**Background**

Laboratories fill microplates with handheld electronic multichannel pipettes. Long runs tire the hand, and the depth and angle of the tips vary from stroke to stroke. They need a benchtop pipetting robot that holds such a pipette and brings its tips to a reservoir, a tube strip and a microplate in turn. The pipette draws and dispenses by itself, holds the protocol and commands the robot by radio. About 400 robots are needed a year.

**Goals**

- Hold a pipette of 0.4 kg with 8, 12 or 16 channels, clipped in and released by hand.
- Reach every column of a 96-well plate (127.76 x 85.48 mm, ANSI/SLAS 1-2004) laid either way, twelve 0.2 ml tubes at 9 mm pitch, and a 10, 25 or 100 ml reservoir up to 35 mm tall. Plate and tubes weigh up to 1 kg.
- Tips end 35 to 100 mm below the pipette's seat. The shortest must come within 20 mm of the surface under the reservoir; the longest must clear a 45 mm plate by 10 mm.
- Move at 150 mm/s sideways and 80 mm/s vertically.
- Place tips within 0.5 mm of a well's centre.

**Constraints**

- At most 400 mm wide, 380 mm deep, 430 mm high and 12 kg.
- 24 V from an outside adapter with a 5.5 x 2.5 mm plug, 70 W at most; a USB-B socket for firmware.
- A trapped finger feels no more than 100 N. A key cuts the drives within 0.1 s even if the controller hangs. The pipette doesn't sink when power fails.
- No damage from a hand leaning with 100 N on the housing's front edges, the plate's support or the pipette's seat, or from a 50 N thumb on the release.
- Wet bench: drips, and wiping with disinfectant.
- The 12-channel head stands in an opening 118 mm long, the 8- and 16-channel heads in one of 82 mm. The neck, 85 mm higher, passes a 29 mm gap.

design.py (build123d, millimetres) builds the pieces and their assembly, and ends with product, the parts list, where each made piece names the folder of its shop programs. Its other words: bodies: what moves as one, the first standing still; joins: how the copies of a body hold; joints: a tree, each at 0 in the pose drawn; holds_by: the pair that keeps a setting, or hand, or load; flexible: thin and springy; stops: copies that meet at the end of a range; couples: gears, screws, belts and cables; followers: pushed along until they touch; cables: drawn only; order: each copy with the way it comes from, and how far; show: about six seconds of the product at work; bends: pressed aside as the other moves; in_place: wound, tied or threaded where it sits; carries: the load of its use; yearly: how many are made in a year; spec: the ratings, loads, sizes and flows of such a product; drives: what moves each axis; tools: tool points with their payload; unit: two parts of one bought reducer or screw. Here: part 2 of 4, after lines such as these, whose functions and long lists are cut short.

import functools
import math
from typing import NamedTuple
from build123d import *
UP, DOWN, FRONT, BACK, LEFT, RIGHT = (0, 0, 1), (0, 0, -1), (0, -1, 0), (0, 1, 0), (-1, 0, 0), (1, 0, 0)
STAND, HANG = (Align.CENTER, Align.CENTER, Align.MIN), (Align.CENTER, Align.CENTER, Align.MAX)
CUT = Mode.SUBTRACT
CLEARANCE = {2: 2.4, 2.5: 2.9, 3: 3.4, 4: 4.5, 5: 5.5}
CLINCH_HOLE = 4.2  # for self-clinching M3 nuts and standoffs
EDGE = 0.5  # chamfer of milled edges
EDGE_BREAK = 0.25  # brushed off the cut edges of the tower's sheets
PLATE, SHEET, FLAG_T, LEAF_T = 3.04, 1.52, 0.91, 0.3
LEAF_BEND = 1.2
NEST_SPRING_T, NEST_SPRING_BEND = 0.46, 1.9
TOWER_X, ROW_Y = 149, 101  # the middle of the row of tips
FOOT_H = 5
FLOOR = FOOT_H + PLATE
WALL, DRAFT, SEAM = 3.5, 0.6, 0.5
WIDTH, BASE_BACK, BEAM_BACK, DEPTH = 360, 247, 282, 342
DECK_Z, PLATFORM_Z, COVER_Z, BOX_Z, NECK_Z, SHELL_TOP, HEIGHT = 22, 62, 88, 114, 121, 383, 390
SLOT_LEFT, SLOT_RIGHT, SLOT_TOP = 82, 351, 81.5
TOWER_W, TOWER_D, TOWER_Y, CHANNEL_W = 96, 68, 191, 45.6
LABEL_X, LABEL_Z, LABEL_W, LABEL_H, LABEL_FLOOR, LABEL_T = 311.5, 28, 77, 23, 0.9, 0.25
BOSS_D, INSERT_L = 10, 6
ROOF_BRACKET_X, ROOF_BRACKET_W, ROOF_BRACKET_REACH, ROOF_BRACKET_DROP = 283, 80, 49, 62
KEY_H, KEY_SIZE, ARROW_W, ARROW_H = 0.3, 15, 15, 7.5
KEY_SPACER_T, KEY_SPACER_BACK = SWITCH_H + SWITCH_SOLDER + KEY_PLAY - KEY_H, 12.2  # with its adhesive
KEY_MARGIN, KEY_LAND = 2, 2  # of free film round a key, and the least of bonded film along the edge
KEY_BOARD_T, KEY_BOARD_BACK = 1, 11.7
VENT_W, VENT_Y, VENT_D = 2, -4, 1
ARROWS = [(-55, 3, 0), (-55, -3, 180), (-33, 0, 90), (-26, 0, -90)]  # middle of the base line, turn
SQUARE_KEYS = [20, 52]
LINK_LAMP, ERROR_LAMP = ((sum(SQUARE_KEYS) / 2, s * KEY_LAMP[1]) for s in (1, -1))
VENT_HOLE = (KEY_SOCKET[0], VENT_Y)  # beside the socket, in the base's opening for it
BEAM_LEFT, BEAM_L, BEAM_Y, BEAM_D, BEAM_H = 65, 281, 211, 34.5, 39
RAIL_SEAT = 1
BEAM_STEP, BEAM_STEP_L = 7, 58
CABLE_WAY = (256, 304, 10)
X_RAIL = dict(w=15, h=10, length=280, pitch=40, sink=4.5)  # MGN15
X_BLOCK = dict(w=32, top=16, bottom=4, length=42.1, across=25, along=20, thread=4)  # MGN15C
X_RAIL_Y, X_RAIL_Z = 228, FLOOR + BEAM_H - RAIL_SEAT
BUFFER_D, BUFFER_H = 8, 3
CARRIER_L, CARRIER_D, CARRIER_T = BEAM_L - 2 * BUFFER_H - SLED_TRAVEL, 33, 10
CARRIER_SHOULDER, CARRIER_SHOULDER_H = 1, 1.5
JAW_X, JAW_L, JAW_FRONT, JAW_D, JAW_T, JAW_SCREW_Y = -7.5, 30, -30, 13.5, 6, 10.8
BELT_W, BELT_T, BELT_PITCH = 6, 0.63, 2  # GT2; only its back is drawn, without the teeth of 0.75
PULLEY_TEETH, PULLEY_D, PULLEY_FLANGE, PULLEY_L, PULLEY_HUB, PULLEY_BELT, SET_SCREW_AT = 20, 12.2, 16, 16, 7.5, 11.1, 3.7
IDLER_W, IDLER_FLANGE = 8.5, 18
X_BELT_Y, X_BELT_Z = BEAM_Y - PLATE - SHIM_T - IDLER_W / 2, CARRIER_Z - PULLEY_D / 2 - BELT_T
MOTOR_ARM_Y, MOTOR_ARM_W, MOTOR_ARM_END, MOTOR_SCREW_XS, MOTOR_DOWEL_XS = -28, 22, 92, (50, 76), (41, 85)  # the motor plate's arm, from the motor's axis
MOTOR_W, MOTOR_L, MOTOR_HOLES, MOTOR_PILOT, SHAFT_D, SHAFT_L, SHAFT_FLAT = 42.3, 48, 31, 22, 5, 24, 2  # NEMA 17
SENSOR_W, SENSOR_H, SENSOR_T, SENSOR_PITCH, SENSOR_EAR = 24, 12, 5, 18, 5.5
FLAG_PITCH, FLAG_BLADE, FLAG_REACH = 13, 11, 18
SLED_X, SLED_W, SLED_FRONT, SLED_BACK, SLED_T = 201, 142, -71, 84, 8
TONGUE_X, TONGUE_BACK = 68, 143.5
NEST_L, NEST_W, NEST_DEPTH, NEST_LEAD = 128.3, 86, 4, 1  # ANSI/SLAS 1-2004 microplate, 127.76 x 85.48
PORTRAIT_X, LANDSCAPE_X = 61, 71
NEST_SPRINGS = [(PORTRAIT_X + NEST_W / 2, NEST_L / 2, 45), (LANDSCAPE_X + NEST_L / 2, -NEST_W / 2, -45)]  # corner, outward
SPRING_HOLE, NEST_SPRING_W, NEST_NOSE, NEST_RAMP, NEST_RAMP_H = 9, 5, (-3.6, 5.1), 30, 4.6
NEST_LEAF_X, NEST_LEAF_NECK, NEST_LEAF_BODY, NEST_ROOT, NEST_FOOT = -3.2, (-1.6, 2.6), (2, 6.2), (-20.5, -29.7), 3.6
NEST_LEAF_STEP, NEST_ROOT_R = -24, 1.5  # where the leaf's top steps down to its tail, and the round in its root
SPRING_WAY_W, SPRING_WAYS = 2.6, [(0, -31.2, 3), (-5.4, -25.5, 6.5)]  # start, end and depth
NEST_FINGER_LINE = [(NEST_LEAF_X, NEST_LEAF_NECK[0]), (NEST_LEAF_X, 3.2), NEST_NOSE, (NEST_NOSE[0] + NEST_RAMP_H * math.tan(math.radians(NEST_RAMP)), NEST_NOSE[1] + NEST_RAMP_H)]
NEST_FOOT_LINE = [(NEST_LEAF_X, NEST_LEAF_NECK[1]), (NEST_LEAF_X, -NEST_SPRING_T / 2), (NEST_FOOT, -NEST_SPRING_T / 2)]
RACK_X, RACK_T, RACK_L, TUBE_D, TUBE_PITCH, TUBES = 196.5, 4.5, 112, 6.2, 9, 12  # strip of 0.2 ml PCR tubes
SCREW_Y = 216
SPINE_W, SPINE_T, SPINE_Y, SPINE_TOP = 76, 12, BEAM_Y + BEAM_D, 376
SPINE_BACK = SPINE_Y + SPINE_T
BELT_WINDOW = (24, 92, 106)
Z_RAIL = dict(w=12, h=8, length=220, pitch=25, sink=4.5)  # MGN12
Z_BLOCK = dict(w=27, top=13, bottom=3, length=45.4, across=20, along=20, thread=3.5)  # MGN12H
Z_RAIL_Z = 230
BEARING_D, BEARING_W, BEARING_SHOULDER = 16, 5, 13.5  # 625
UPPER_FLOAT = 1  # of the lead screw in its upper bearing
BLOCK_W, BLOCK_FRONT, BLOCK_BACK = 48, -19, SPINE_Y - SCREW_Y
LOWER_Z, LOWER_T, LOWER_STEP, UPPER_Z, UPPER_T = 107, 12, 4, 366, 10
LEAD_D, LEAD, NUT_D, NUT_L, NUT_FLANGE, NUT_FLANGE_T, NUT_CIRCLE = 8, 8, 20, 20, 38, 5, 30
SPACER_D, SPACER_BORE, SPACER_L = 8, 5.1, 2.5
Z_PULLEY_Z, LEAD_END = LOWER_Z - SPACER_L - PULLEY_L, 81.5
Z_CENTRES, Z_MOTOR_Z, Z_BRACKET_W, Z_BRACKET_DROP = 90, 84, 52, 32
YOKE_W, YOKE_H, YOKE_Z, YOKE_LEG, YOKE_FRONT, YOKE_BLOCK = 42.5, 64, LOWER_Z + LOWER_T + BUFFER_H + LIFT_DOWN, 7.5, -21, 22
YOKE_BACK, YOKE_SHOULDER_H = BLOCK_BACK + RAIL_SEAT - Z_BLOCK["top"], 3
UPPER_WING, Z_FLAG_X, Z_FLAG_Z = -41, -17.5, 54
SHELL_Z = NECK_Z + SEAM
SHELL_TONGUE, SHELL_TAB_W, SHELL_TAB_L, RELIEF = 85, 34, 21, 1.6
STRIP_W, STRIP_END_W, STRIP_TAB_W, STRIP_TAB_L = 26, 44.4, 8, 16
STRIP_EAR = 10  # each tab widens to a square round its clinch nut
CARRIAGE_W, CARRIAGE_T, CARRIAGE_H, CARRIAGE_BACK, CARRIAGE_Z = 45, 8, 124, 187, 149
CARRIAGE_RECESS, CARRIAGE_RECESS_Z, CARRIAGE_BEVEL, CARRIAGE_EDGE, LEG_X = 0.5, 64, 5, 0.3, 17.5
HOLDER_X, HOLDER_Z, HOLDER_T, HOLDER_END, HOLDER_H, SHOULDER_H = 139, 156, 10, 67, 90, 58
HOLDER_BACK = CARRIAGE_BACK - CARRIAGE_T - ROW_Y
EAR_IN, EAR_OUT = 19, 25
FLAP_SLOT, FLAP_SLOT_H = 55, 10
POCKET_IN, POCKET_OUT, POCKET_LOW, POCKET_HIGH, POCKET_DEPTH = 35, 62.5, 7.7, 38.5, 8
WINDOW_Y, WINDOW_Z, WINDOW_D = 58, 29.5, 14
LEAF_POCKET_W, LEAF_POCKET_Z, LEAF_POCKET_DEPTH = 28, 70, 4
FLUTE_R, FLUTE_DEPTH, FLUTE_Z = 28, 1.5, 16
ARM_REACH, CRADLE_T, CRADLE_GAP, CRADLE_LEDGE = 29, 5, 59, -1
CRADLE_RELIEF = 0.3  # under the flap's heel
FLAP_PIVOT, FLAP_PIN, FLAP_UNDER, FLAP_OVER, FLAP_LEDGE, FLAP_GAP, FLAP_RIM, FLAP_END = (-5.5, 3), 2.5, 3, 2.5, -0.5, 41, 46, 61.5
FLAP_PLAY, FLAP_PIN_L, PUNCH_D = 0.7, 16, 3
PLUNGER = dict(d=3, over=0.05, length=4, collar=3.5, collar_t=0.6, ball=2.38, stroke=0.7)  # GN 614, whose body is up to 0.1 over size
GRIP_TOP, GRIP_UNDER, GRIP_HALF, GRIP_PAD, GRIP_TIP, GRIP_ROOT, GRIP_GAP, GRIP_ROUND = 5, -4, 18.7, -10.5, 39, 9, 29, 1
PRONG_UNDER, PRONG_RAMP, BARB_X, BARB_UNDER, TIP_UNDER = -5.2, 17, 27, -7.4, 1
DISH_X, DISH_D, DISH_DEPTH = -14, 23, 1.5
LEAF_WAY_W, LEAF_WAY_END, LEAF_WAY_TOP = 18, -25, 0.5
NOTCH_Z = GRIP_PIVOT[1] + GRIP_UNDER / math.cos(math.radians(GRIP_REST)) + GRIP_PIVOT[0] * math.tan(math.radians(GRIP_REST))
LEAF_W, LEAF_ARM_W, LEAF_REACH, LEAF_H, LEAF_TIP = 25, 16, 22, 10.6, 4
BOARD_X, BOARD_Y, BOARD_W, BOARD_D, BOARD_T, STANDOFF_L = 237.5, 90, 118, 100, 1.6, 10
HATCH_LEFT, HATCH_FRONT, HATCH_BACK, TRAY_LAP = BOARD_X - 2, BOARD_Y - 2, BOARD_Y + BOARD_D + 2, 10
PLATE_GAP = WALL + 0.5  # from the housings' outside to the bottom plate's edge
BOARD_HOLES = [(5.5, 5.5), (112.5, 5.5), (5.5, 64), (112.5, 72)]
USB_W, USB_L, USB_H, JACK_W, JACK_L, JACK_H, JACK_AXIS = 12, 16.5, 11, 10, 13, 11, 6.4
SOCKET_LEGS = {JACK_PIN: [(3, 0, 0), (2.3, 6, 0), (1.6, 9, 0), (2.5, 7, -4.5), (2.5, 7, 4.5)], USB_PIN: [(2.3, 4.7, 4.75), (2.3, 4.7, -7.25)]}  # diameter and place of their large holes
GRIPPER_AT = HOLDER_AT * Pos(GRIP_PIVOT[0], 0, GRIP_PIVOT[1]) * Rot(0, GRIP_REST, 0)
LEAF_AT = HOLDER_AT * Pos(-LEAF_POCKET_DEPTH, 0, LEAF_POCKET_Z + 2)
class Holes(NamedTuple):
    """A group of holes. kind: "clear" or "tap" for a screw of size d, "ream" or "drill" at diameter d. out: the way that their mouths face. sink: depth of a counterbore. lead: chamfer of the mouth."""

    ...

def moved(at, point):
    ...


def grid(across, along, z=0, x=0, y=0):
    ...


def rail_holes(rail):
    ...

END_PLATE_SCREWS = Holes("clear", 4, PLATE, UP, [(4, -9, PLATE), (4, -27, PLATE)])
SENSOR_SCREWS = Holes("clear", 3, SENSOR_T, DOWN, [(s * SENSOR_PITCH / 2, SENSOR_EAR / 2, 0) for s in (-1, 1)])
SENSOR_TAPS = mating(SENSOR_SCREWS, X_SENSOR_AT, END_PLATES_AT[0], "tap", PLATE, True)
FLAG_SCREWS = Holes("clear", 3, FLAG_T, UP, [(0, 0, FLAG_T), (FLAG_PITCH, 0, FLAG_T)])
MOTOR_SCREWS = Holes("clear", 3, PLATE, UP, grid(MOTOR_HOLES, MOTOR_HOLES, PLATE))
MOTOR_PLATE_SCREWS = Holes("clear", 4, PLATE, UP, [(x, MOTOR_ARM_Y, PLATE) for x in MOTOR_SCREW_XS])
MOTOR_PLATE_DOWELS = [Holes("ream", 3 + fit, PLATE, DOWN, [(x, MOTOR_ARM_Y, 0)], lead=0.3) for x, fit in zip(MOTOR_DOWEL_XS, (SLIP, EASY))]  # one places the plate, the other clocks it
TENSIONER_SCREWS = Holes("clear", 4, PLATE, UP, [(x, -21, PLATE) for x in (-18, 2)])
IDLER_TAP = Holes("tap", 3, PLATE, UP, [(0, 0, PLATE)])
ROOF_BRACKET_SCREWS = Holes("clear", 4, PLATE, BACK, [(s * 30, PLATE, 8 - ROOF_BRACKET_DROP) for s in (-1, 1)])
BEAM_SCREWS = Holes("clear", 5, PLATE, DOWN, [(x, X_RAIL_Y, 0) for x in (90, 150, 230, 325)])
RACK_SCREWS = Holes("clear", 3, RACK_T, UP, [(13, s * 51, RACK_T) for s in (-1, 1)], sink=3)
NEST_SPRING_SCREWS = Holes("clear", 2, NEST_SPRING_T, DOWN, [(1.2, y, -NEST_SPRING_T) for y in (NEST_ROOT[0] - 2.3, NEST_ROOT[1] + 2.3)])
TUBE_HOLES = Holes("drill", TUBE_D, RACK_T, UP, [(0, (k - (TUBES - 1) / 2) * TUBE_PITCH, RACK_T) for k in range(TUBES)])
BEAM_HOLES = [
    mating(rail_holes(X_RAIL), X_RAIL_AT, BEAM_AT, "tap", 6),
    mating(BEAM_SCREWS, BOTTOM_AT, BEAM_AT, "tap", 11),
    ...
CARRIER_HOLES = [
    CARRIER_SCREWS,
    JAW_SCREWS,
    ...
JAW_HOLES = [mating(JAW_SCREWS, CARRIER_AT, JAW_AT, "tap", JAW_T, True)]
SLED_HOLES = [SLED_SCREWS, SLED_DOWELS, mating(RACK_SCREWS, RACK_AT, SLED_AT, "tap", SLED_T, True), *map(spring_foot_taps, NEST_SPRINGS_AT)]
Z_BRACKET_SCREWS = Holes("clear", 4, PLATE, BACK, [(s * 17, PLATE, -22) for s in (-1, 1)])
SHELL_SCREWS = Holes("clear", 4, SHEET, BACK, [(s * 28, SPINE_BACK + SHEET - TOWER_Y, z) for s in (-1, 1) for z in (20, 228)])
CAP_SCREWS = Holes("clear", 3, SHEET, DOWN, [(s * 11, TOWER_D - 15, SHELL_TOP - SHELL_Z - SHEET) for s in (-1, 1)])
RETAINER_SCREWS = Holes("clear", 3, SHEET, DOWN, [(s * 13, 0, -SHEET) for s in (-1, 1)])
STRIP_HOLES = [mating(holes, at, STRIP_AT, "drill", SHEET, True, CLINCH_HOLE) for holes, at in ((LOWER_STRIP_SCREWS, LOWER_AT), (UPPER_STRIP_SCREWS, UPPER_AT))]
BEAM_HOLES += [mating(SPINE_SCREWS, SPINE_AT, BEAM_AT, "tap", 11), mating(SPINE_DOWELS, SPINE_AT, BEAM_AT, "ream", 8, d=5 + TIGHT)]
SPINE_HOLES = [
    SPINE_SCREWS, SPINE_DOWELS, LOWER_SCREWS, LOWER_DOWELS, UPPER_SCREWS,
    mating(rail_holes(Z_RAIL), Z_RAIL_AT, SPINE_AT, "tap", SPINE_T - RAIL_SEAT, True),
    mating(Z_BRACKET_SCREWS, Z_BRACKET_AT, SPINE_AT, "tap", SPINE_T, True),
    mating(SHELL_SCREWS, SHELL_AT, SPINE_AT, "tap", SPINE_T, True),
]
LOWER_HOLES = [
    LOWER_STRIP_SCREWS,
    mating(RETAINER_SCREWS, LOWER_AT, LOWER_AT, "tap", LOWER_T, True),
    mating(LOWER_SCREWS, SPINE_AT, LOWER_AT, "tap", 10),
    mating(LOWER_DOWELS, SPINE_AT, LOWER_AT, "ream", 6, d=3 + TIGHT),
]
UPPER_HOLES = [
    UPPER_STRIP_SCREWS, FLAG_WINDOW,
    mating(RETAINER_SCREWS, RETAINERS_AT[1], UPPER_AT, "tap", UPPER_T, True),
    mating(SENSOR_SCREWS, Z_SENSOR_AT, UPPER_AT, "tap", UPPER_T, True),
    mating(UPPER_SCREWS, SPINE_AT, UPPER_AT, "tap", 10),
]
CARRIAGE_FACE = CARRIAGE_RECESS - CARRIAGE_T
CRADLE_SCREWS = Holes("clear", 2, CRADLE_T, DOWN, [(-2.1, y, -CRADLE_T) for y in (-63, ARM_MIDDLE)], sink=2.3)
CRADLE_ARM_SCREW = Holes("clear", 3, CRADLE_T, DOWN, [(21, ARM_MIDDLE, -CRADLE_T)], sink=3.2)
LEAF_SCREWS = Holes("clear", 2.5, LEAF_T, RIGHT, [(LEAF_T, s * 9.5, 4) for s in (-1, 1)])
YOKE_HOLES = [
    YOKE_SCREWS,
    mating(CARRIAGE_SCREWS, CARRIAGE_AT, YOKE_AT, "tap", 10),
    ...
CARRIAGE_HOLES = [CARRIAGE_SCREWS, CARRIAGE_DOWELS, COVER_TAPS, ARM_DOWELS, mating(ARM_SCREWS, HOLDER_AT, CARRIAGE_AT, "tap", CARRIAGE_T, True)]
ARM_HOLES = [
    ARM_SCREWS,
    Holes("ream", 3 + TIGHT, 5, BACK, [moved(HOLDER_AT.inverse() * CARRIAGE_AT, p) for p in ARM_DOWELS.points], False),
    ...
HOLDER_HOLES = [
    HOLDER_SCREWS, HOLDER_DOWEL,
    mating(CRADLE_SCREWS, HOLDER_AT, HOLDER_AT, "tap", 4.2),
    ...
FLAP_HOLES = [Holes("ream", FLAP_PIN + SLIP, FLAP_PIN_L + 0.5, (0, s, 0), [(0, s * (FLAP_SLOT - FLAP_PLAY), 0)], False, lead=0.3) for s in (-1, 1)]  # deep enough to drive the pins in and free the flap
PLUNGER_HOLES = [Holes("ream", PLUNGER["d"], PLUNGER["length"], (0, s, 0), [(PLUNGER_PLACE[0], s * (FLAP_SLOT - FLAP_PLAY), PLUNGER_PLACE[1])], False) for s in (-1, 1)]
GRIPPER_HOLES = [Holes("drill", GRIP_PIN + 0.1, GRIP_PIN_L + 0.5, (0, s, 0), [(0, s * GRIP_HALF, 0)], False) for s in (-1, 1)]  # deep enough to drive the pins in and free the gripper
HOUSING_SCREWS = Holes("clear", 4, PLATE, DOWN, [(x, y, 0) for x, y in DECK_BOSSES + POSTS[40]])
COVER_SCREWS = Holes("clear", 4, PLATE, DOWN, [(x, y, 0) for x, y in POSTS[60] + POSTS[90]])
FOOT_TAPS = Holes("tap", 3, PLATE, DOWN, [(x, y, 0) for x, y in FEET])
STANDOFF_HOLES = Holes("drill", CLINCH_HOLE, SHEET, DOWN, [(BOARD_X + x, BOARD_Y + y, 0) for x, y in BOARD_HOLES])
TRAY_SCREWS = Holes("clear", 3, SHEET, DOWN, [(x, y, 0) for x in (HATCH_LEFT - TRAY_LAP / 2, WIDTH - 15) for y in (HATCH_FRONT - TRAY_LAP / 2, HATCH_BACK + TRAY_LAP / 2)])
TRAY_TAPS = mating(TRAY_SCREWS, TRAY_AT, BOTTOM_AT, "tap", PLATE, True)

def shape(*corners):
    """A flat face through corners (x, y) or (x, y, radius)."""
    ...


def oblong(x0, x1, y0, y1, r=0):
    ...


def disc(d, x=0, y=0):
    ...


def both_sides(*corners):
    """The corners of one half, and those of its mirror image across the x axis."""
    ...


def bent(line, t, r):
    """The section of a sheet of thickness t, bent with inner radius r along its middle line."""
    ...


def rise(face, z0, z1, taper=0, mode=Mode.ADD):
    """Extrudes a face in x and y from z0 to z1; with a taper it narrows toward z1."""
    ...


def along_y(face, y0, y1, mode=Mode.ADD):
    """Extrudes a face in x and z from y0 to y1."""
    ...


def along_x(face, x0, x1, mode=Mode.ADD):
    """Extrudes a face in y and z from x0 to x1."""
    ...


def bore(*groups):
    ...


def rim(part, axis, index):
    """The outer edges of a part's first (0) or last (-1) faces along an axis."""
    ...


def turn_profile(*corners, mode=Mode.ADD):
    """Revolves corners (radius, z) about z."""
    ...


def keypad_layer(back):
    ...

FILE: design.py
def key_openings():
    """One for each pair of arrows and one for each square key, wide enough for the flat film round the keys to bend"""
    up, _, left, right = (x for x, _, _ in ARROWS)
    side, tip, high, half = ARROW_W / 2 + KEY_MARGIN, ARROW_H + KEY_MARGIN, KEY_SPACER_BACK - KEY_LAND, KEY_SIZE / 2 + KEY_MARGIN
    spans = [(up - side, up + side, high), (left - tip, right + tip, side), *[(x - half, x + half, half) for x in SQUARE_KEYS]]
    return [oblong(x0, x1, -y, y, 2 * KEY_MARGIN) for x0, x1, y in spans]


def make_key_spacer():
    """Gives the switches and lamps their room, and is bonded to film and board. Its vent lets the air under the keys out through the board"""
    lamps = [oblong(x - 4.2, x + 2.2, y - 2.2, y + 2.2, 1) for x, y in (LINK_LAMP, ERROR_LAMP)]
    vent = oblong(ARROWS[0][0], SQUARE_KEYS[-1], VENT_Y - VENT_W / 2, VENT_Y + VENT_W / 2)
    with BuildPart() as spacer:
        rise(keypad_layer(KEY_SPACER_BACK), 0, KEY_SPACER_T)
        for opening in [*key_openings(), *lamps, vent]:
            rise(opening, 0, KEY_SPACER_T, mode=CUT)
    return spacer.part


def make_key_board():
    """Bonded all over to the floor of the base's well, it seals the opening for its socket"""
    with BuildPart() as board:
        rise(keypad_layer(KEY_BOARD_BACK), 0, KEY_BOARD_T)
        rise(disc(VENT_D, *VENT_HOLE), 0, KEY_BOARD_T, mode=CUT)
    return board.part


def make_name_label():
    with BuildPart() as label:
        rise(oblong(0.5 - LABEL_W / 2, LABEL_W / 2 - 0.5, 0.5 - LABEL_H / 2, LABEL_H / 2 - 0.5, 2.5), 0, LABEL_T)
    return label.part


def make_main_board():
    with BuildPart() as board:
        rise(oblong(0, BOARD_W, 0, BOARD_D, 2), 0, BOARD_T)
        bore(Holes("drill", 3.2, BOARD_T, UP, [(x, y, BOARD_T) for x, y in BOARD_HOLES]))
        for (x, y), legs in SOCKET_LEGS.items():
            for d, dx, dy in legs:
                rise(disc(d, x + dx, y + dy), 0, BOARD_T, mode=CUT)
    return board.part


# ---------------------------------------------------------------- sheet metal


def make_bottom_plate():
    gap, box = PLATE_GAP, TOWER_W / 2 - WALL
    with BuildPart() as plate:
        rise(shape((gap, gap, 3), (WIDTH - gap, gap, 3), (WIDTH - gap, BEAM_BACK - gap, 3), (TOWER_X + box, BEAM_BACK - gap, 2), (TOWER_X + box, DEPTH - gap, 3), (TOWER_X - box, DEPTH - gap, 3), (TOWER_X - box, BEAM_BACK - gap, 2), (gap, BEAM_BACK - gap, 3)), 0, PLATE)
        rise(shape((HATCH_LEFT, HATCH_FRONT, 3), (WIDTH, HATCH_FRONT), (WIDTH, HATCH_BACK), (HATCH_LEFT, HATCH_BACK, 3)), 0, PLATE, mode=CUT)
        bore(BEAM_SCREWS, HOUSING_SCREWS, COVER_SCREWS, FOOT_TAPS, TRAY_TAPS)
    return plate.part


def make_board_tray():
    """Comes out from below with the main board; the sled belt's tensioner is set through the same hatch"""
    with BuildPart() as tray:
        rise(oblong(HATCH_LEFT - TRAY_LAP, WIDTH - PLATE_GAP, HATCH_FRONT - TRAY_LAP, HATCH_BACK + TRAY_LAP, 3), 0, SHEET)
        bore(TRAY_SCREWS, STANDOFF_HOLES)
    return tray.part


SHELL_SIDE, SHELL_REAR, SHELL_H = (TOWER_W - SHEET) / 2, SPINE_BACK + SHEET / 2 - TOWER_Y, SHELL_TOP - SHELL_Z
SHELL_LINE = [(-CHANNEL_W / 2, SHEET / 2), (-SHELL_SIDE, SHEET / 2), (-SHELL_SIDE, SHELL_REAR), (SHELL_SIDE, SHELL_REAR), (SHELL_SIDE, SHEET / 2), (CHANNEL_W / 2, SHEET / 2)]
SHELL_TAB_ROOT, SHELL_DROP = SHELL_H - 2 * SHEET - 1, BOX_Z - 2 - SHELL_Z
SHELL_TAB_LINE = [(SHELL_REAR, SHELL_TAB_ROOT), (SHELL_REAR, SHELL_H - SHEET / 2), (TOWER_D - SHELL_TAB_L, SHELL_H - SHEET / 2)]


def make_tower_shell():
    inner, outer = SHELL_REAR - SHEET / 2, SHELL_REAR + SHEET / 2
    with BuildPart() as shell:
        rise(bent(SHELL_LINE, SHEET, SHEET), 0, SHELL_H)
        channel = edges().filter_by(Axis.Z).filter_by(lambda e: abs(e.center().X) < CHANNEL_W / 2 + 1)
        chamfer([*rim(shell, Axis.Z, 0), *rim(shell, Axis.Z, -1), *channel], EDGE_BREAK)
        along_y(oblong(-SHELL_TONGUE / 2, SHELL_TONGUE / 2, SHELL_DROP, EDGE_BREAK), inner, outer)
        along_y(oblong(-SHELL_TAB_W / 2 - RELIEF, SHELL_TAB_W / 2 + RELIEF, SHELL_TAB_ROOT, SHELL_H), inner, outer, CUT)
        along_x(bent(SHELL_TAB_LINE, SHEET, SHEET), -SHELL_TAB_W / 2, SHELL_TAB_W / 2)  # carries the cap
        bore(SHELL_SCREWS, CAP_SCREWS)
    return shell.part


STRIP_H = SHELL_TOP - SLOT_TOP
STRIP_TABS = (LOWER_Z + LOWER_STEP + SHEET / 2 - SLOT_TOP, UPPER_Z - SHEET / 2 - SLOT_TOP)
STRIP_ROOTS = (STRIP_TABS[0] - 3.3, STRIP_TABS[1] + 3.3)
STRIP_TAB_LINES = [[(SHEET / 2, root), (SHEET / 2, tab), (STRIP_TAB_L, tab)] for root, tab in zip(STRIP_ROOTS, STRIP_TABS)]


def make_centre_strip():
    end = STRIP_END_W / 2
    with BuildPart() as strip:
        along_y(oblong(-end, end, 0, STRIP_H, 1), 0, SHEET)
        for s in (-1, 1):
            along_y(oblong(s * STRIP_W / 2, s * end, *STRIP_ROOTS), 0, SHEET, CUT)
        chamfer([*rim(strip, Axis.Y, 0), *rim(strip, Axis.Y, -1)], EDGE_BREAK)
        for s in (-1, 1):
            for root in STRIP_ROOTS:
                along_y(oblong(s * (end - STRIP_TAB_W), s * end, root - EDGE_BREAK, root + EDGE_BREAK), 0, SHEET)
            for line, z in zip(STRIP_TAB_LINES, STRIP_TABS):
                along_x(bent(line, SHEET, SHEET), s * (end - STRIP_TAB_W), s * end)
                rise(oblong(s * (end - STRIP_TAB_W), s * (end - STRIP_TAB_W + STRIP_EAR), STRIP_TAB_L - STRIP_EAR, STRIP_TAB_L), z - SHEET / 2, z + SHEET / 2)
        bore(*STRIP_HOLES)
    return strip.part


def make_motor_plate():
    """Two dowels in the chassis beam hold its height at the motor's axis within 0.15 mm, and take the belt's pull"""
    low, high = MOTOR_ARM_Y - MOTOR_ARM_W / 2, MOTOR_ARM_Y + MOTOR_ARM_W / 2
    with BuildPart() as plate:
        rise(shape((-21, -21, 3), (6, -21, 3), (24, low, 3), (MOTOR_ARM_END, low, 3), (MOTOR_ARM_END, high, 3), (29, high, 3), (21, -9, 3), (21, 21, 3), (-21, 21, 3)), 0, PLATE)
        rise(disc(MOTOR_PILOT + 0.3), 0, PLATE, mode=CUT)
        bore(MOTOR_SCREWS, MOTOR_PLATE_SCREWS, *MOTOR_PLATE_DOWELS)
    return plate.part


def make_tensioner():
    with BuildPart() as plate:
        rise(shape((-28, -29, 3), (12, -29, 3), (12, -13, 3), (7, -8, 3), (7, 5.5, 4), (-7, 5.5, 4), (-7, -13, 3), (-28, -13, 3)), 0, PLATE)
        for x, y, _ in TENSIONER_SCREWS.points:
            rise(oblong(x - 5, x + 5, y - 2.25, y + 2.25, 2.25), 0, PLATE, mode=CUT)
        bore(IDLER_TAP)
    return plate.part


def make_end_plate():
    with BuildPart() as plate:
        rise(shape((-6, -35, 2), (16, -35, 2), (16, 28.5, 2), (-30, 28.5, 2), (-30, 19, 2), (-6, 19, 3)), 0, PLATE)
        bore(END_PLATE_SCREWS, SENSOR_TAPS)
    return plate.part


def make_flag():
    with BuildPart() as flag:
        rise(shape((-3.5, -3.5, 1), (FLAG_PITCH + 3.5, -3.5, 1), (FLAG_PITCH + 3.5, 4, 1), (5, 4, 1), (5, FLAG_BLADE + 2.2, 1), (-FLAG_REACH, FLAG_BLADE + 2.2, 0.5), (-FLAG_REACH, FLAG_BLADE - 2.2, 0.5), (-3.5, FLAG_BLADE - 2.2, 1)), 0, FLAG_T)
        bore(FLAG_SCREWS)
    return flag.part


def make_retainer():
    with BuildPart() as plate:
        rise(oblong(-18, 18, -13, 13, 12), -SHEET, 0)
        rise(disc(BEARING_SHOULDER), -SHEET, 0, mode=CUT)
        bore(RETAINER_SCREWS)
    return plate.part


Z_MOTOR_Y = SCREW_Y + Z_CENTRES - SPINE_BACK
Z_BRACKET_LINE = [(PLATE / 2, -Z_BRACKET_DROP), (PLATE / 2, PLATE / 2), (Z_MOTOR_Y + 23, PLATE / 2)]


def motor_slots():
    """Slots in the lift motor's bracket, to tension the belt: x, y, width."""
    return [(0, Z_MOTOR_Y, MOTOR_PILOT + 0.3), *[(x, Z_MOTOR_Y + y, CLEARANCE[3]) for x, y, _ in MOTOR_SCREWS.points]]


def slot(x, y, w, travel=3):
    return oblong(x - w / 2, x + w / 2, y - (w + travel) / 2, y + (w + travel) / 2, w / 2)


def make_motor_bracket():
    with BuildPart() as bracket:
        along_x(bent(Z_BRACKET_LINE, PLATE, PLATE), -Z_BRACKET_W / 2, Z_BRACKET_W / 2)
        for sizes in motor_slots():
            rise(slot(*sizes), 0, PLATE, mode=CUT)
        bore(Z_BRACKET_SCREWS)
    return bracket.part


ROOF_BRACKET_LINE = [(-ROOF_BRACKET_REACH, -PLATE / 2), (PLATE / 2, -PLATE / 2), (PLATE / 2, -ROOF_BRACKET_DROP)]


def make_roof_bracket():
    """Reaches over the sled's tongue, and carries a hand that leans on the beam cover down to the chassis"""
    with BuildPart() as bracket:
        along_x(bent(ROOF_BRACKET_LINE, PLATE, PLATE), -ROOF_BRACKET_W / 2, ROOF_BRACKET_W / 2)
        bore(ROOF_BRACKET_SCREWS)
    return bracket.part


def leaf_line():
    """The leaf stands in the holder's pocket; its tip bears under the gripper's pad."""
    x, _, z = moved(LEAF_AT.inverse() * GRIPPER_AT, (-LEAF_REACH, 0, LEAF_WAY_TOP - LEAF_T / 2))
    return [(LEAF_T / 2, 0), (LEAF_T / 2, LEAF_H), (x + LEAF_TIP, LEAF_H), (x, z)]


LEAF_SHOULDER = 7.5


def make_gripper_spring():
    """It lifts the pad with 5 N when the gripper is shut, and with 8.5 N when it is open."""
    with BuildPart() as leaf:
        along_y(bent(leaf_line(), LEAF_T, LEAF_BEND), -LEAF_ARM_W / 2, LEAF_ARM_W / 2)
        along_x(oblong(-LEAF_W / 2, LEAF_W / 2, 0, LEAF_SHOULDER, 2.5), 0, LEAF_T)
        bore(LEAF_SCREWS)
    return leaf.part


def nest_leaf():
    """The leaf between finger and foot, in y and z: its neck and its tail pass under the nest's floor, and its root is rounded"""
    (low, neck), (root, high), (front, end) = NEST_LEAF_NECK, NEST_LEAF_BODY, NEST_ROOT
    waist = root + NEST_ROOT_R
    return shape(
        (0, low), (0, neck), (-6.3, neck, 1), (-11, high, 1), (NEST_LEAF_STEP, high, 1), (NEST_LEAF_STEP, neck, 1), (end, neck),
        (end, root), (front, root), (front, waist, NEST_ROOT_R), (-13, waist, 3), (-6, low, 3),
    )


def make_nest_spring():
    """A leaf on edge, soft sideways and stiff downward, that is free while the nest is empty. It is pushed against its groove's inner wall as its screws are tightened.
    A microplate slides down the finger's ramp, bends the leaf back by 0.6 to 2.6 mm by its size, and is pushed into the opposite corner with 0.7 to 2.8 N."""
    with BuildPart() as spring:
        along_y(bent(NEST_FINGER_LINE, NEST_SPRING_T, NEST_SPRING_BEND), -NEST_SPRING_W / 2, NEST_SPRING_W / 2)
        along_x(nest_leaf(), NEST_LEAF_X - NEST_SPRING_T / 2, NEST_LEAF_X + NEST_SPRING_T / 2)
        along_y(bent(NEST_FOOT_LINE, NEST_SPRING_T, NEST_SPRING_BEND), *NEST_ROOT)
        bore(NEST_SPRING_SCREWS)
    return spring.part


# ---------------------------------------------------------------- milled and turned pieces

SEAT_PLAY = 0.05  # of a rail in its groove
SHOULDER_LEAD = 0.3  # chamfer of a shoulder that a guide block lies against


def make_chassis_beam():
    middle, half = X_RAIL_Y - BEAM_Y, (X_RAIL["w"] + SEAT_PLAY) / 2
    with BuildPart() as beam:
        rise(shape((0, BEAM_STEP), (BEAM_STEP_L, BEAM_STEP), (BEAM_STEP_L, 0), (BEAM_L, 0), (BEAM_L, BEAM_D), (0, BEAM_D)), 0, BEAM_H)
        rise(oblong(0, BEAM_L, middle - half, middle + half), BEAM_H - RAIL_SEAT, BEAM_H, mode=CUT)
        rise(oblong(CABLE_WAY[0] - BEAM_LEFT, CABLE_WAY[1] - BEAM_LEFT, 0, BEAM_D), 0, CABLE_WAY[2], mode=CUT)
        bore(*BEAM_HOLES)
    return beam.part


def make_spine():
    half, reach = (Z_RAIL["w"] + SEAT_PLAY) / 2, Z_RAIL["length"] / 2 + 5
    with BuildPart() as spine:
        along_y(oblong(-SPINE_W / 2, SPINE_W / 2, 0, SPINE_TOP - FLOOR, 2), 0, SPINE_T)
        along_y(oblong(-half, half, Z_RAIL_Z - FLOOR - reach + 1, Z_RAIL_Z - FLOOR + reach, 3.5), 0, RAIL_SEAT, CUT)
        along_y(oblong(-BELT_WINDOW[0] / 2, BELT_WINDOW[0] / 2, BELT_WINDOW[1] - FLOOR, BELT_WINDOW[2] - FLOOR, 3.5), 0, SPINE_T, CUT)
        bore(*SPINE_HOLES)
    return spine.part


def make_sled_carrier():
    """Its shoulder is pushed against the guide blocks' ground sides as their screws are tightened"""
    x, y, left, right = CARRIER_L / 2, CARRIER_D / 2, JAW_X - JAW_L / 2, JAW_X + JAW_L / 2
    side = X_BLOCK["w"] / 2
    back = side + CARRIER_SHOULDER
    with BuildPart() as carrier:
        rise(shape((-x, -y, 1), (left, -y, 3.5), (left, JAW_FRONT, 2), (right, JAW_FRONT, 2), (right, -y, 3.5), (x, -y, 1), (x, back), (-x, back)), 0, CARRIER_T)
        along_x(shape((side, 0), (side, SHOULDER_LEAD - CARRIER_SHOULDER_H), (side + SHOULDER_LEAD, -CARRIER_SHOULDER_H), (back, -CARRIER_SHOULDER_H), (back, 0)), -x, x)
        bore(*CARRIER_HOLES)
    return carrier.part


JAW_SHELF, JAW_GAP, JAW_GROOVE, JAW_GROOVE_DEPTH = X_BELT_Y + BELT_W / 2 + 0.2 - X_RAIL_Y - JAW_FRONT, 0.5, 1.2, 0.8
JAW_GROOVES = [(k - 6) * BELT_PITCH for k in range(13)]
JAW_RELIEF = JAW_GROOVES[-1] + BELT_PITCH - JAW_GROOVE / 2


def make_belt_jaw():
    """Takes thirteen of the belt's teeth in its grooves, and squeezes the belt's back by a fifth against the carrier; its ends are relieved for the next tooth"""
    with BuildPart() as jaw:
        rise(oblong(-JAW_L / 2, JAW_L / 2, 0, JAW_D, 1), -JAW_T, 0)
        rise(oblong(-JAW_L / 2, JAW_L / 2, 0, JAW_SHELF), -JAW_GAP, 0, mode=CUT)
        grooves = [(x - JAW_GROOVE / 2, x + JAW_GROOVE / 2) for x in JAW_GROOVES] + [(s * JAW_RELIEF, s * JAW_L) for s in (-1, 1)]
        for x0, x1 in grooves:
            rise(oblong(x0, x1, -1, JAW_SHELF, JAW_GROOVE / 2), -JAW_GAP - JAW_GROOVE_DEPTH, -JAW_GAP, mode=CUT)
        bore(*JAW_HOLES)
    return jaw.part


def nest():
    """Two crossed nests for a microplate, with relieved corners and a pad at each side of every corner."""
    sprung = [(x, y) for x, y, _ in NEST_SPRINGS]
    with BuildSketch() as plan:
        for x, w, h in ((PORTRAIT_X, NEST_W, NEST_L), (LANDSCAPE_X, NEST_L, NEST_W)):
            add(oblong(x - w / 2, x + w / 2, -h / 2, h / 2))
            with Locations(*[p[:2] for p in grid(h - 3.4, w - 3.4, x=x) if min(math.dist(p[:2], q) for q in sprung) > 3]):
                Circle(3)
        add(oblong(PORTRAIT_X - 23, PORTRAIT_X + 23, -NEST_L / 2 - 1, NEST_L / 2 + 1, 4))
        add(oblong(LANDSCAPE_X - NEST_L / 2 - 1, LANDSCAPE_X + NEST_L / 2 + 1, -25, 25, 4))
        with Locations(*sprung):
            Circle(SPRING_HOLE / 2)
        run = plan.face().outer_wire().order_edges()
        fillet([v for a, b in zip(run, [*run[1:], run[0]]) if (a % 1).dot(b % 0) < 0.99 for v in plan.vertices() if (Vector(v) - a @ 1).length < 1e-4], 1.5)
    return plan.face()


def spring_ways():
    """Outline and depth of the grooves in the sled's underside, in which the nest springs' leaves stand"""
    wall = NEST_LEAF_X - NEST_SPRING_T / 2
    return [(Pos(x, y) * Rot(0, 0, turn) * oblong(wall, wall + SPRING_WAY_W, end, start, SPRING_WAY_W / 2), depth) for start, end, depth in SPRING_WAYS for x, y, turn in NEST_SPRINGS]

def make_sled():
    with BuildPart() as sled:
        rise(shape((0, SLED_FRONT, 5), (SLED_W, SLED_FRONT, 5), (SLED_W, TONGUE_BACK, 3), (TONGUE_X, TONGUE_BACK, 3), (TONGUE_X, SLED_BACK, 5), (0, SLED_BACK, 4)), 0, SLED_T)
        chamfer(rim(sled, Axis.Z, 0) + rim(sled, Axis.Z, -1), EDGE)
        rise(nest(), SLED_T - NEST_DEPTH, SLED_T, mode=CUT)
        chamfer(sled.faces().sort_by(Axis.Z)[-1].inner_wires()[0].edges(), NEST_LEAD)
        for x, y, _ in NEST_SPRINGS:
            rise(disc(SPRING_HOLE, x, y), 0, SLED_T - NEST_DEPTH, mode=CUT)
        for way, depth in spring_ways():
            rise(way, 0, depth, mode=CUT)
        bore(*SLED_HOLES)
    return sled.part


TUBE_LEAD = 0.7


def make_tube_rack():
    with BuildPart() as rack:
        rise(shape(*both_sides((-5.5, RACK_L / 2, 5), (19, RACK_L / 2, 3), (19, 45.5, 3), (8.5, 45.5, 3.5))), 0, RACK_T)
        chamfer(rim(rack, Axis.Z, -1), EDGE)
        with Locations(*TUBE_HOLES.points):
            CounterSinkHole(TUBE_D / 2, TUBE_D / 2 + TUBE_LEAD, counter_sink_angle=90)
        bore(RACK_SCREWS)
    return rack.part


LOWER_SHELF = (STRIP_W / 2, TOWER_Y + STRIP_TAB_L + 3 - SCREW_Y)


def make_lower_block():
    x, y = LOWER_SHELF
    with BuildPart() as block:
        rise(shape((-BLOCK_W / 2, BLOCK_FRONT, 2), (BLOCK_W / 2, BLOCK_FRONT, 2), (BLOCK_W / 2, BLOCK_BACK), (-BLOCK_W / 2, BLOCK_BACK)), 0, LOWER_T)
        for s in (-1, 1):
            rise(shape((s * x, y, 3.5), (s * BLOCK_W, y), (s * BLOCK_W, BLOCK_FRONT - 1), (s * x, BLOCK_FRONT - 1)), LOWER_STEP, LOWER_T, mode=CUT)
        r = BEARING_D / 2
        turn_profile((0, 0), (r + EDGE, 0), (r, EDGE), (r, 2 * BEARING_W), (BEARING_SHOULDER / 2, 2 * BEARING_W), (BEARING_SHOULDER / 2, LOWER_T), (0, LOWER_T), mode=CUT)
        bore(*LOWER_HOLES)
    return block.part


def make_upper_block():
    with BuildPart() as block:
        rise(shape((-BLOCK_W / 2, BLOCK_FRONT, 2), (BLOCK_W / 2, BLOCK_FRONT, 2), (BLOCK_W / 2, BLOCK_BACK), (UPPER_WING, BLOCK_BACK), (UPPER_WING, 2, 2), (-BLOCK_W / 2, 2, 6)), 0, UPPER_T)
        r, seat = BEARING_D / 2, UPPER_T - BEARING_W
        turn_profile((0, 0), (BEARING_SHOULDER / 2, 0), (BEARING_SHOULDER / 2, seat), (r, seat), (r, UPPER_T - EDGE), (r + EDGE, UPPER_T), (0, UPPER_T), mode=CUT)
        bore(*UPPER_HOLES)
    return block.part


YOKE_WAY, NUT_SEAT, NUT_SEAT_Z = 10, NUT_D + 0.5, YOKE_H - NUT_L - 1  # the nut finds the screw's axis, and is tightened after a full stroke


def make_yoke():
    """Joins the guide block and the nut; its legs pass through the tower's slots. Its shoulder is pushed against the block's ground side as the screws are tightened."""
    legs, between = CARRIAGE_BACK - SCREW_Y, YOKE_W / 2 - YOKE_LEG
    side, back = Z_BLOCK["w"] / 2, YOKE_BACK + YOKE_SHOULDER_H
    with BuildPart() as yoke:
        rise(oblong(-YOKE_W / 2, YOKE_W / 2, legs, YOKE_BACK), 0, YOKE_H)
        rise(shape((side, YOKE_BACK), (side, back - SHOULDER_LEAD), (side + SHOULDER_LEAD, back), (YOKE_W / 2, back), (YOKE_W / 2, YOKE_BACK)), 0, YOKE_H)
        rise(oblong(-between, between, legs, YOKE_FRONT), 0, YOKE_H, mode=CUT)
        r, seat = NUT_SEAT / 2, NUT_SEAT_Z
        turn_profile((0, 0), (YOKE_WAY / 2, 0), (YOKE_WAY / 2, seat), (r, seat), (r, YOKE_H - EDGE), (r + EDGE, YOKE_H), (0, YOKE_H), mode=CUT)
        bore(*YOKE_HOLES)
    return yoke.part


def make_spacer():
    with BuildPart() as spacer:
        rise(disc(SPACER_D), 0, SPACER_L)
        rise(disc(SPACER_BORE), 0, SPACER_L, mode=CUT)
    return spacer.part


def make_carriage_plate():
    half = CARRIAGE_W / 2
    with BuildPart() as plate:
        along_x(shape((-CARRIAGE_T, 0), (-CARRIAGE_BEVEL, 0), (0, CARRIAGE_BEVEL), (0, CARRIAGE_H), (-CARRIAGE_T, CARRIAGE_H)), -half, half)
        chamfer(rim(plate, Axis.Y, 0), CARRIAGE_EDGE)
        along_y(shape((0.8 - half, CARRIAGE_RECESS_Z, 4), (half - 0.8, CARRIAGE_RECESS_Z, 4), (half - 0.8, CARRIAGE_H - 0.8, 2.5), (0.8 - half, CARRIAGE_H - 0.8, 2.5)), -CARRIAGE_T, CARRIAGE_FACE, CUT)
        bore(*CARRIAGE_HOLES)
    return plate.part


def make_arm_bracket():
    with BuildPart() as bracket:
        along_y(shape((0, 0), (ARM_REACH, 0), (ARM_REACH, SHOULDER_H, 3), (0, SHOULDER_H)), HOLDER_END, HOLDER_BACK)
        chamfer([e for e in rim(bracket, Axis.Y, 0) if min(e.center().X, e.center().Z) > 1], EDGE)
        bore(*ARM_HOLES)
    return bracket.part


def holder_outline():
    return shape(
        (-HOLDER_END, 0, 1), (-FLAP_SLOT, 0, 1), (-FLAP_SLOT, FLAP_SLOT_H, 2.5), (FLAP_SLOT, FLAP_SLOT_H, 2.5), (FLAP_SLOT, 0, 1), (HOLDER_BACK, 0, 1), (HOLDER_BACK, SHOULDER_H, 1),
        (EAR_OUT, SHOULDER_H, 15), (EAR_OUT, HOLDER_H, 2.5), (-EAR_OUT, HOLDER_H, 2.5), (-EAR_OUT, 55, 12), (-HOLDER_END, 39, 6),
    )


def holder_pockets():
    """Outline and depth of the two pockets that the flap folds into, and of the leaf spring's."""
    pockets = [(shape((s * POCKET_IN, POCKET_LOW, 2.5), (s * end, POCKET_LOW, 2.5), (s * end, POCKET_HIGH, 6), (s * POCKET_IN, POCKET_HIGH, 6)), POCKET_DEPTH) for s, end in ((-1, POCKET_OUT), (1, HOLDER_END))]
    return [*pockets, (oblong(-LEAF_POCKET_W / 2, LEAF_POCKET_W / 2, LEAF_POCKET_Z, HOLDER_H, 5), LEAF_POCKET_DEPTH)]


def make_holder():
    with BuildPart() as holder:
        along_x(holder_outline(), -HOLDER_T, 0)
        chamfer(rim(holder, Axis.X, 0) + rim(holder, Axis.X, -1), EDGE)
        along_x(oblong(-EAR_IN, EAR_IN, NOTCH_Z, HOLDER_H), -HOLDER_T, 0, CUT)
        for outline, depth in holder_pockets():
            along_x(outline, -depth, 0, CUT)
        along_x(disc(WINDOW_D, WINDOW_Y, WINDOW_Z), -HOLDER_T, 0, CUT)
        rise(disc(2 * FLUTE_R, FLUTE_R - FLUTE_DEPTH), FLUTE_Z, HOLDER_H, mode=CUT)  # room for the pipette's body
        bore(*HOLDER_HOLES)
    return holder.part


def make_cradle():
    """Carries the head of a 12-channel pipette."""
    front, hook = -HOLDER_END - 0.5, CRADLE_GAP - 4
    inside = both_sides((ARM_REACH, hook, 2), (21, hook, 1), (21, CRADLE_GAP, 2), (CRADLE_LEDGE, CRADLE_GAP, 4))
    with BuildPart() as cradle:
        rise(shape((-HOLDER_T, front, 3), (-HOLDER_T, HOLDER_BACK, 1), (ARM_REACH, HOLDER_BACK, 1), *inside, (ARM_REACH, front, 8)), -CRADLE_T, 0)
        chamfer(rim(cradle, Axis.Z, 0) + rim(cradle, Axis.Z, -1), EDGE)
        rise(oblong(-HOLDER_T, 0, -FLAP_SLOT, FLAP_SLOT), -CRADLE_RELIEF, 0, mode=CUT)
        bore(CRADLE_SCREWS, CRADLE_ARM_SCREW)
    return cradle.part


FLAP_REACH = ARM_REACH - FLAP_PIVOT[0]


def flap_outline():
    end, hook = FLAP_SLOT - FLAP_PLAY, FLAP_GAP - 4.5
    return shape(*both_sides((-FLAP_UNDER, end), (8.5, end, 1.7), (8.5, FLAP_END, 1), (FLAP_REACH, FLAP_END, 8), (FLAP_REACH, hook, 7), (26.5, hook, 1), (26.5, FLAP_GAP, 1.7), (6, FLAP_GAP, 4)))


def flap_ledge():
    return shape(*both_sides((FLAP_REACH + 1, FLAP_RIM + 3), (FLAP_REACH - 3, FLAP_RIM, 4), (3, FLAP_RIM, 4))[::-1], (FLAP_REACH + 2, 0))


def make_flap():
    """Folded down, it carries the shorter head of an 8- or 16-channel pipette.
    Folded up, its plungers' balls drop over the edges of the holder's pockets and hold it with 18 N mm; its weight never turns it with more than 4."""
    with BuildPart() as flap:
        rise(flap_outline(), -FLAP_UNDER, FLAP_OVER)
        fillet(flap.edges().filter_by(Axis.Y).group_by(Axis.X)[0].sort_by(Axis.Z)[0], FLAP_UNDER)
        chamfer(rim(flap, Axis.Z, -1), EDGE)
        rise(flap_ledge(), FLAP_LEDGE, FLAP_OVER, mode=CUT)
        rise(flap_ledge(), FLAP_OVER - EDGE, FLAP_OVER, -45, CUT)
        bore(*FLAP_HOLES, *PLUNGER_HOLES)
    return flap.part


def gripper_outline():
    gap, nose = GRIP_GAP / 2, GRIP_PAD - GRIP_HALF
    return shape(*both_sides((nose, GRIP_HALF, GRIP_HALF), (GRIP_ROOT, GRIP_HALF, 1.7), (GRIP_ROOT, EAR_OUT, 1.5), (GRIP_TIP, EAR_OUT, 2), (GRIP_TIP, gap, 2), (0.5, gap, gap)))


PRONG_LINE = [(GRIP_ROOT + 2, GRIP_UNDER), (PRONG_RAMP, PRONG_UNDER), (BARB_X, PRONG_UNDER), (BARB_X, BARB_UNDER), (BARB_X + 1, BARB_UNDER), (GRIP_TIP, TIP_UNDER)]


def leaf_way():
    return oblong(LEAF_WAY_END, GRIP_ROOT, -LEAF_WAY_W / 2, LEAF_WAY_W / 2, 3.5)


def make_gripper():
    """The pipette's collar lifts the ramps and clicks in behind the barbs; a thumb on the dish frees it."""
    nose = GRIP_PAD - GRIP_HALF - 1
    with BuildPart() as gripper:
        rise(gripper_outline(), BARB_UNDER, GRIP_TOP)
        fillet(rim(gripper, Axis.Z, -1), GRIP_ROUND)
        along_y(shape((nose, GRIP_UNDER), *PRONG_LINE, (GRIP_TIP + 1, TIP_UNDER), (GRIP_TIP + 1, BARB_UNDER - 1), (nose, BARB_UNDER - 1)), -EAR_OUT, EAR_OUT, CUT)
        with BuildPart(mode=CUT) as dish:
            rise(disc(DISH_D, DISH_X), GRIP_TOP - DISH_DEPTH, GRIP_TOP + 1)
            fillet(rim(dish, Axis.Z, 0), DISH_DEPTH)
        rise(leaf_way(), GRIP_UNDER, LEAF_WAY_TOP, mode=CUT)
        bore(*GRIPPER_HOLES)
        with Locations(*[seat for holes in GRIPPER_HOLES for seat in bottoms(holes, Location())]):
            Cone(0, GRIPPER_HOLES[0].d / 2, 0.3 * GRIPPER_HOLES[0].d, align=HANG, mode=CUT)  # the drill's point
    return gripper.part


# ---------------------------------------------------------------- bought parts


def hexagon(across):
    return Face(Wire.make_polygon([Vector(across / math.sqrt(3), 0).rotate(Axis.Z, 60 * k) for k in range(6)]))


@functools.cache
def make_screw(name):
    standard, size = name.split(" M")
    d, length = map(float, size.split("x"))
    with BuildPart() as screw:
        tip = [(0, -length), (0.38 * d, -length), (d / 2, 0.12 * d - length), (d / 2, 0)]
        if standard == "ISO4762":
            head, key = {2: (3.8, 1.5), 3: (5.5, 2.5), 4: (7, 3), 5: (8.5, 4)}[d]
            top = d
            turn_profile(*tip, (head / 2, 0), (head / 2, 0.9 * d), (head / 2 - 0.1 * d, d), (0, d))
        elif standard == "ISO7380":
            head, key = {2.5: (4.7, 1.5), 3: (5.7, 2), 4: (7.6, 2.5), 5: (9.5, 3)}[d]
            top = 0.55 * d
            turn_profile(*tip, (head / 2, 0), (head / 2, 0.08 * d), (0.36 * head, top, 0.6 * d), (0, top))
        else:
            key, top = d / 2, 0
            turn_profile(*tip, (0, 0))
        rise(hexagon(key), top, top - 0.45 * d, mode=CUT)
    return screw.part


@functools.cache
def make_dowel(d, length):
    with BuildPart() as pin:
        turn_profile((0, 0), (0.4 * d, 0), (d / 2, 0.1 * d), (d / 2, length - 0.1 * d), (0.4 * d, length), (0, length))
    return pin.part


@functools.cache
def make_ring(inner, outer, z0, z1):
    with BuildPart() as ring:
        turn_profile((inner / 2, z0), (outer / 2, z0), (outer / 2, z1), (inner / 2, z1))
    return ring.part


def make_clinch_nut():
    with BuildPart() as nut:
        turn_profile((1.5, -0.9), (CLINCH_HOLE / 2, -0.9), (CLINCH_HOLE / 2, 0), (3.15, 0), (3.15, 1.5), (1.5, 1.5))
    return nut.part


def make_plunger():
    r, collar, top, ball = (PLUNGER["d"] + PLUNGER["over"]) / 2, PLUNGER["collar"] / 2, PLUNGER["collar_t"], PLUNGER["ball"] / 2 + 0.03
    low = top - PLUNGER["length"]
    with BuildPart() as plunger:
        turn_profile((0, low), (r - 0.2, low), (r, low + 0.2), (r, 0), (collar, 0), (collar, top), (ball, top), (ball, low + 0.4), (0, low + 0.4))
    return plunger.part


def make_plunger_ball():
    with BuildPart() as ball:
        Sphere(PLUNGER["ball"] / 2)
    return ball.part


def make_locknut():
    with BuildPart() as nut:
        rise(hexagon(8), 0, 4.7)
        rise(disc(7.5), 4.7, 6.2, 20)
        rise(disc(5), 0, 6.2, mode=CUT)
    return nut.part


@functools.cache
def make_post(length):
    with BuildPart() as post:
        rise(hexagon(7), 0, length)
        rise(disc(4), length, length + INSERT_L)
        rise(disc(4), 0, 9, mode=CUT)
    return post.part


def make_buffer():
    with BuildPart() as buffer:
        turn_profile((0, 0), (BUFFER_D / 2, 0), (0.42 * BUFFER_D, -BUFFER_H), (0, -BUFFER_H))
    return buffer.part


def make_foot():
    with BuildPart() as foot:
        turn_profile((1.7, 0), (10, 0), (9, -FOOT_H, 1), (4, -FOOT_H), (4, -2), (1.7, -2))
    return foot.part


def make_rail(rail):
    w, h = rail["w"] / 2, rail["h"]
    with BuildPart() as bar:
        side = [(w, 0), (w, h - 4), (w - 1, h - 3.2), (w - 1, h - 2.4), (w, h - 1.6), (w, h)]
        along_x(shape(*side, *[(-y, z) for y, z in side[::-1]]), -rail["length"] / 2, rail["length"] / 2)
        bore(rail_holes(rail))
    return bar.part


def block_taps(block):
    return Holes("tap", 3, block["thread"], UP, grid(block["across"], block["along"], block["top"]))


def make_guide_block(rail, block):
    w, h = rail["w"] / 2 + 0.03, rail["h"]
    with BuildPart() as body:
        side = [(w, h + 0.5), (w, h - 1.62), (w - 1, h - 2.42), (w - 1, h - 3.18), (w, h - 3.98), (w, block["bottom"]), (block["w"] / 2, block["bottom"]), (block["w"] / 2, block["top"])]
        along_x(shape(*side, *[(-y, z) for y, z in side[::-1]]), -block["length"] / 2, block["length"] / 2)
        bore(block_taps(block))
    return body.part


MOTOR_TAPS = Holes("tap", 3, 4.5, UP, grid(MOTOR_HOLES, MOTOR_HOLES))
MOTOR_LEAD = (0, -MOTOR_W / 2 - 3, 6 - MOTOR_L)


def make_stepper():
    def section(corner):
        a, b = MOTOR_W / 2, MOTOR_W / 2 - corner
        return shape(*both_sides((a, b), (b, a), (-b, a), (-a, b)))

    with BuildPart() as motor:
        rise(section(5.5), -MOTOR_L, 0)
        rise(section(3), -9, 0)
        rise(section(3), -MOTOR_L, 10 - MOTOR_L)
        rise(disc(MOTOR_PILOT), 0, 2)
        rise(oblong(-8, 8, MOTOR_LEAD[1] - 3, 0), MOTOR_LEAD[2] - 4, MOTOR_LEAD[2] + 4)
        turn_profile((0, 2), (2.53, 2), (2.53, -10), (11.2, -10), (11.2, 11 - MOTOR_L), (2.53, 11 - MOTOR_L), (2.53, -MOTOR_L), (0, -MOTOR_L), mode=CUT)
        bore(MOTOR_TAPS)
    return motor.part


def make_stepper_rotor():
    with BuildPart() as rotor:
        r = SHAFT_D / 2
        turn_profile((0, SHAFT_L), (r - 0.4, SHAFT_L), (r, SHAFT_L - 0.4), (r, -10.05), (11, -10.05), (11, 11.05 - MOTOR_L), (r, 11.05 - MOTOR_L), (r, 1 - MOTOR_L), (0, 1 - MOTOR_L))
        rise(oblong(SHAFT_FLAT, 3, -3, 3), 4, SHAFT_L, mode=CUT)
    return rotor.part


def toothed_rim(z0, z1):
    rise(disc(PULLEY_D), z0, z1)
    with Locations((0, 0, z0)):
        with PolarLocations(PULLEY_D / 2 - 0.2, PULLEY_TEETH):
            Cylinder(0.55, z1 - z0, align=STAND, mode=CUT)


PULLEY_TAPS = [Holes("tap", 3, (PULLEY_FLANGE - SHAFT_D) / 2, out, [(out[0] * PULLEY_FLANGE / 2, out[1] * PULLEY_FLANGE / 2, SET_SCREW_AT)]) for out in (RIGHT, FRONT)]


def make_pulley():
    top = 2 * PULLEY_BELT - PULLEY_HUB
    with BuildPart() as pulley:
        toothed_rim(PULLEY_HUB, top)
        rise(disc(PULLEY_FLANGE), 0, PULLEY_HUB)
        rise(disc(PULLEY_FLANGE), top, PULLEY_L)
        rise(disc(SHAFT_D + 0.02), 0, PULLEY_L, mode=CUT)
        for tap in PULLEY_TAPS:
            extrude(Plane((0, 0, SET_SCREW_AT), z_dir=tap.out) * disc(3), PULLEY_FLANGE / 2, mode=CUT)
    return pulley.part


def make_idler():
    with BuildPart() as idler:
        toothed_rim(-3.4, 3.4)
        for s in (-1, 1):
            rise(disc(IDLER_FLANGE), s * 3.4, s * IDLER_W / 2)
        turn_profile(*both_sides((0, 5), (3.2, 5), (3.2, 3.05), (3.53, 3.05)), mode=CUT)
    return idler.part


def make_idler_hub():
    with BuildPart() as hub:
        turn_profile(*both_sides((1.55, IDLER_W / 2), (2.5, IDLER_W / 2), (2.5, 3), (3.5, 3)))
    return hub.part


def make_belt(centres):
    with BuildPart() as belt:
        for r, mode in ((PULLEY_D / 2 + BELT_T, Mode.ADD), (PULLEY_D / 2, CUT)):
            rise(oblong(-r, centres + r, -r, r, r), -BELT_W / 2, BELT_W / 2, mode=mode)
    return belt.part


def make_lead_screw():
    """Tr8 x 8, with its ends finished for 625 bearings; its thread isn't drawn"""
    low, high, r = LEAD_END - LOWER_Z, UPPER_Z + UPPER_T - LOWER_Z, SHAFT_D / 2
    with BuildPart() as screw:
        turn_profile((0, low), (r - 0.5, low), (r, low + 0.5), (r, 2 * BEARING_W), (LEAD_D / 2, 2 * BEARING_W), (LEAD_D / 2, high - BEARING_W - UPPER_FLOAT), (r, high - BEARING_W - UPPER_FLOAT), (r, high - 0.5), (r - 0.5, high), (0, high))
        rise(oblong(SHAFT_FLAT, 3, -3, 3), Z_PULLEY_Z - LOWER_Z + 1, Z_PULLEY_Z - LOWER_Z + 7, mode=CUT)
    return screw.part


def make_lead_nut():
    with BuildPart() as nut:
        r = LEAD_D / 2 + 0.03
        turn_profile((r, -NUT_L), (NUT_D / 2 - 0.5, -NUT_L), (NUT_D / 2, 0.5 - NUT_L), (NUT_D / 2, 0), (NUT_FLANGE / 2, 0), (NUT_FLANGE / 2, NUT_FLANGE_T), (r, NUT_FLANGE_T))
        with PolarLocations(NUT_CIRCLE / 2, 6):
            Cylinder(CLEARANCE[4] / 2, NUT_FLANGE_T, align=STAND, mode=CUT)
    return nut.part


def make_sensor():
    with BuildPart() as sensor:
        half = [(SENSOR_W / 2, 0, 1), (SENSOR_W / 2, SENSOR_EAR, 1), (6, SENSOR_EAR), (6, SENSOR_H), (2.5, SENSOR_H), (2.5, SENSOR_EAR)]
        rise(shape(*half, *[(-x, *rest) for x, *rest in half[::-1]]), 0, SENSOR_T)
        bore(SENSOR_SCREWS)
    return sensor.part


def make_cable_clip():
    with BuildPart() as clip:
        rise(oblong(-5, 5, -5, 5, 1), 0, 1)
        along_x(bent([(-2.7, 0.5), (-2.7, 5.6), (2.7, 5.6), (2.7, 2.2)], 0.8, 1.5), -3, 3)
    return clip.part


def plug_outline(pins, jst, grip=0):
    half, front, back = (size - jst["wall"] + grip for size in ((pins - 1) * jst["pitch"] / 2 + jst["end"], jst["front"] - 0.5, jst["back"]))
    return shape((-half, -front), (-1, -front), (-1, -front - 0.5), (1, -front - 0.5), (1, -front), (half, -front), (half, back), (-half, back))


def make_socket(pins, jst, body=None):
    body = body or jst
    half = (pins - 1) * jst["pitch"] / 2 + body["end"]
    with BuildPart() as socket:
        rise(oblong(-half, half, -body["front"], body["back"]), 0, body["h"])
        rise(plug_outline(pins, jst), 1.5 + body["h"] - jst["h"], body["h"], mode=CUT)
    return socket.part


def make_plug(pins, jst):
    with BuildPart() as plug:
        rise(plug_outline(pins, jst, 0.02), 1.5, jst["mated"])
    return plug.part


def make_usb_socket():
    with BuildPart() as socket:
        along_x(oblong(-USB_W / 2, USB_W / 2, 0, USB_H, 0.5), -USB_L, 0)
        along_x(shape((-4.2, 1.6), (4.2, 1.6), (4.2, 7.8), (2.7, 9.4), (-2.7, 9.4), (-4.2, 7.8)), -9, 0, CUT)
        along_x(oblong(-2.8, 2.8, 3.9, 7.1), -9, -1)
    return socket.part


def make_power_socket():
    with BuildPart() as socket:
        along_x(oblong(-JACK_W / 2, JACK_W / 2, 0, JACK_H, 0.5), -JACK_L, 0)
        along_x(disc(6.3, 0, JACK_AXIS), -10, 0, CUT)
        along_x(disc(2.5, 0, JACK_AXIS), -10, -1.5)
    return socket.part


# ---------------------------------------------------------------- fasteners and their places


def seats(holes, *places):
    return [at * Location(Plane(Vector(p) - Vector(holes.out) * holes.sink, z_dir=holes.out)) for at in places for p in holes.points]


def bottoms(holes, at):
    return seats(holes._replace(sink=holes.depth), at)
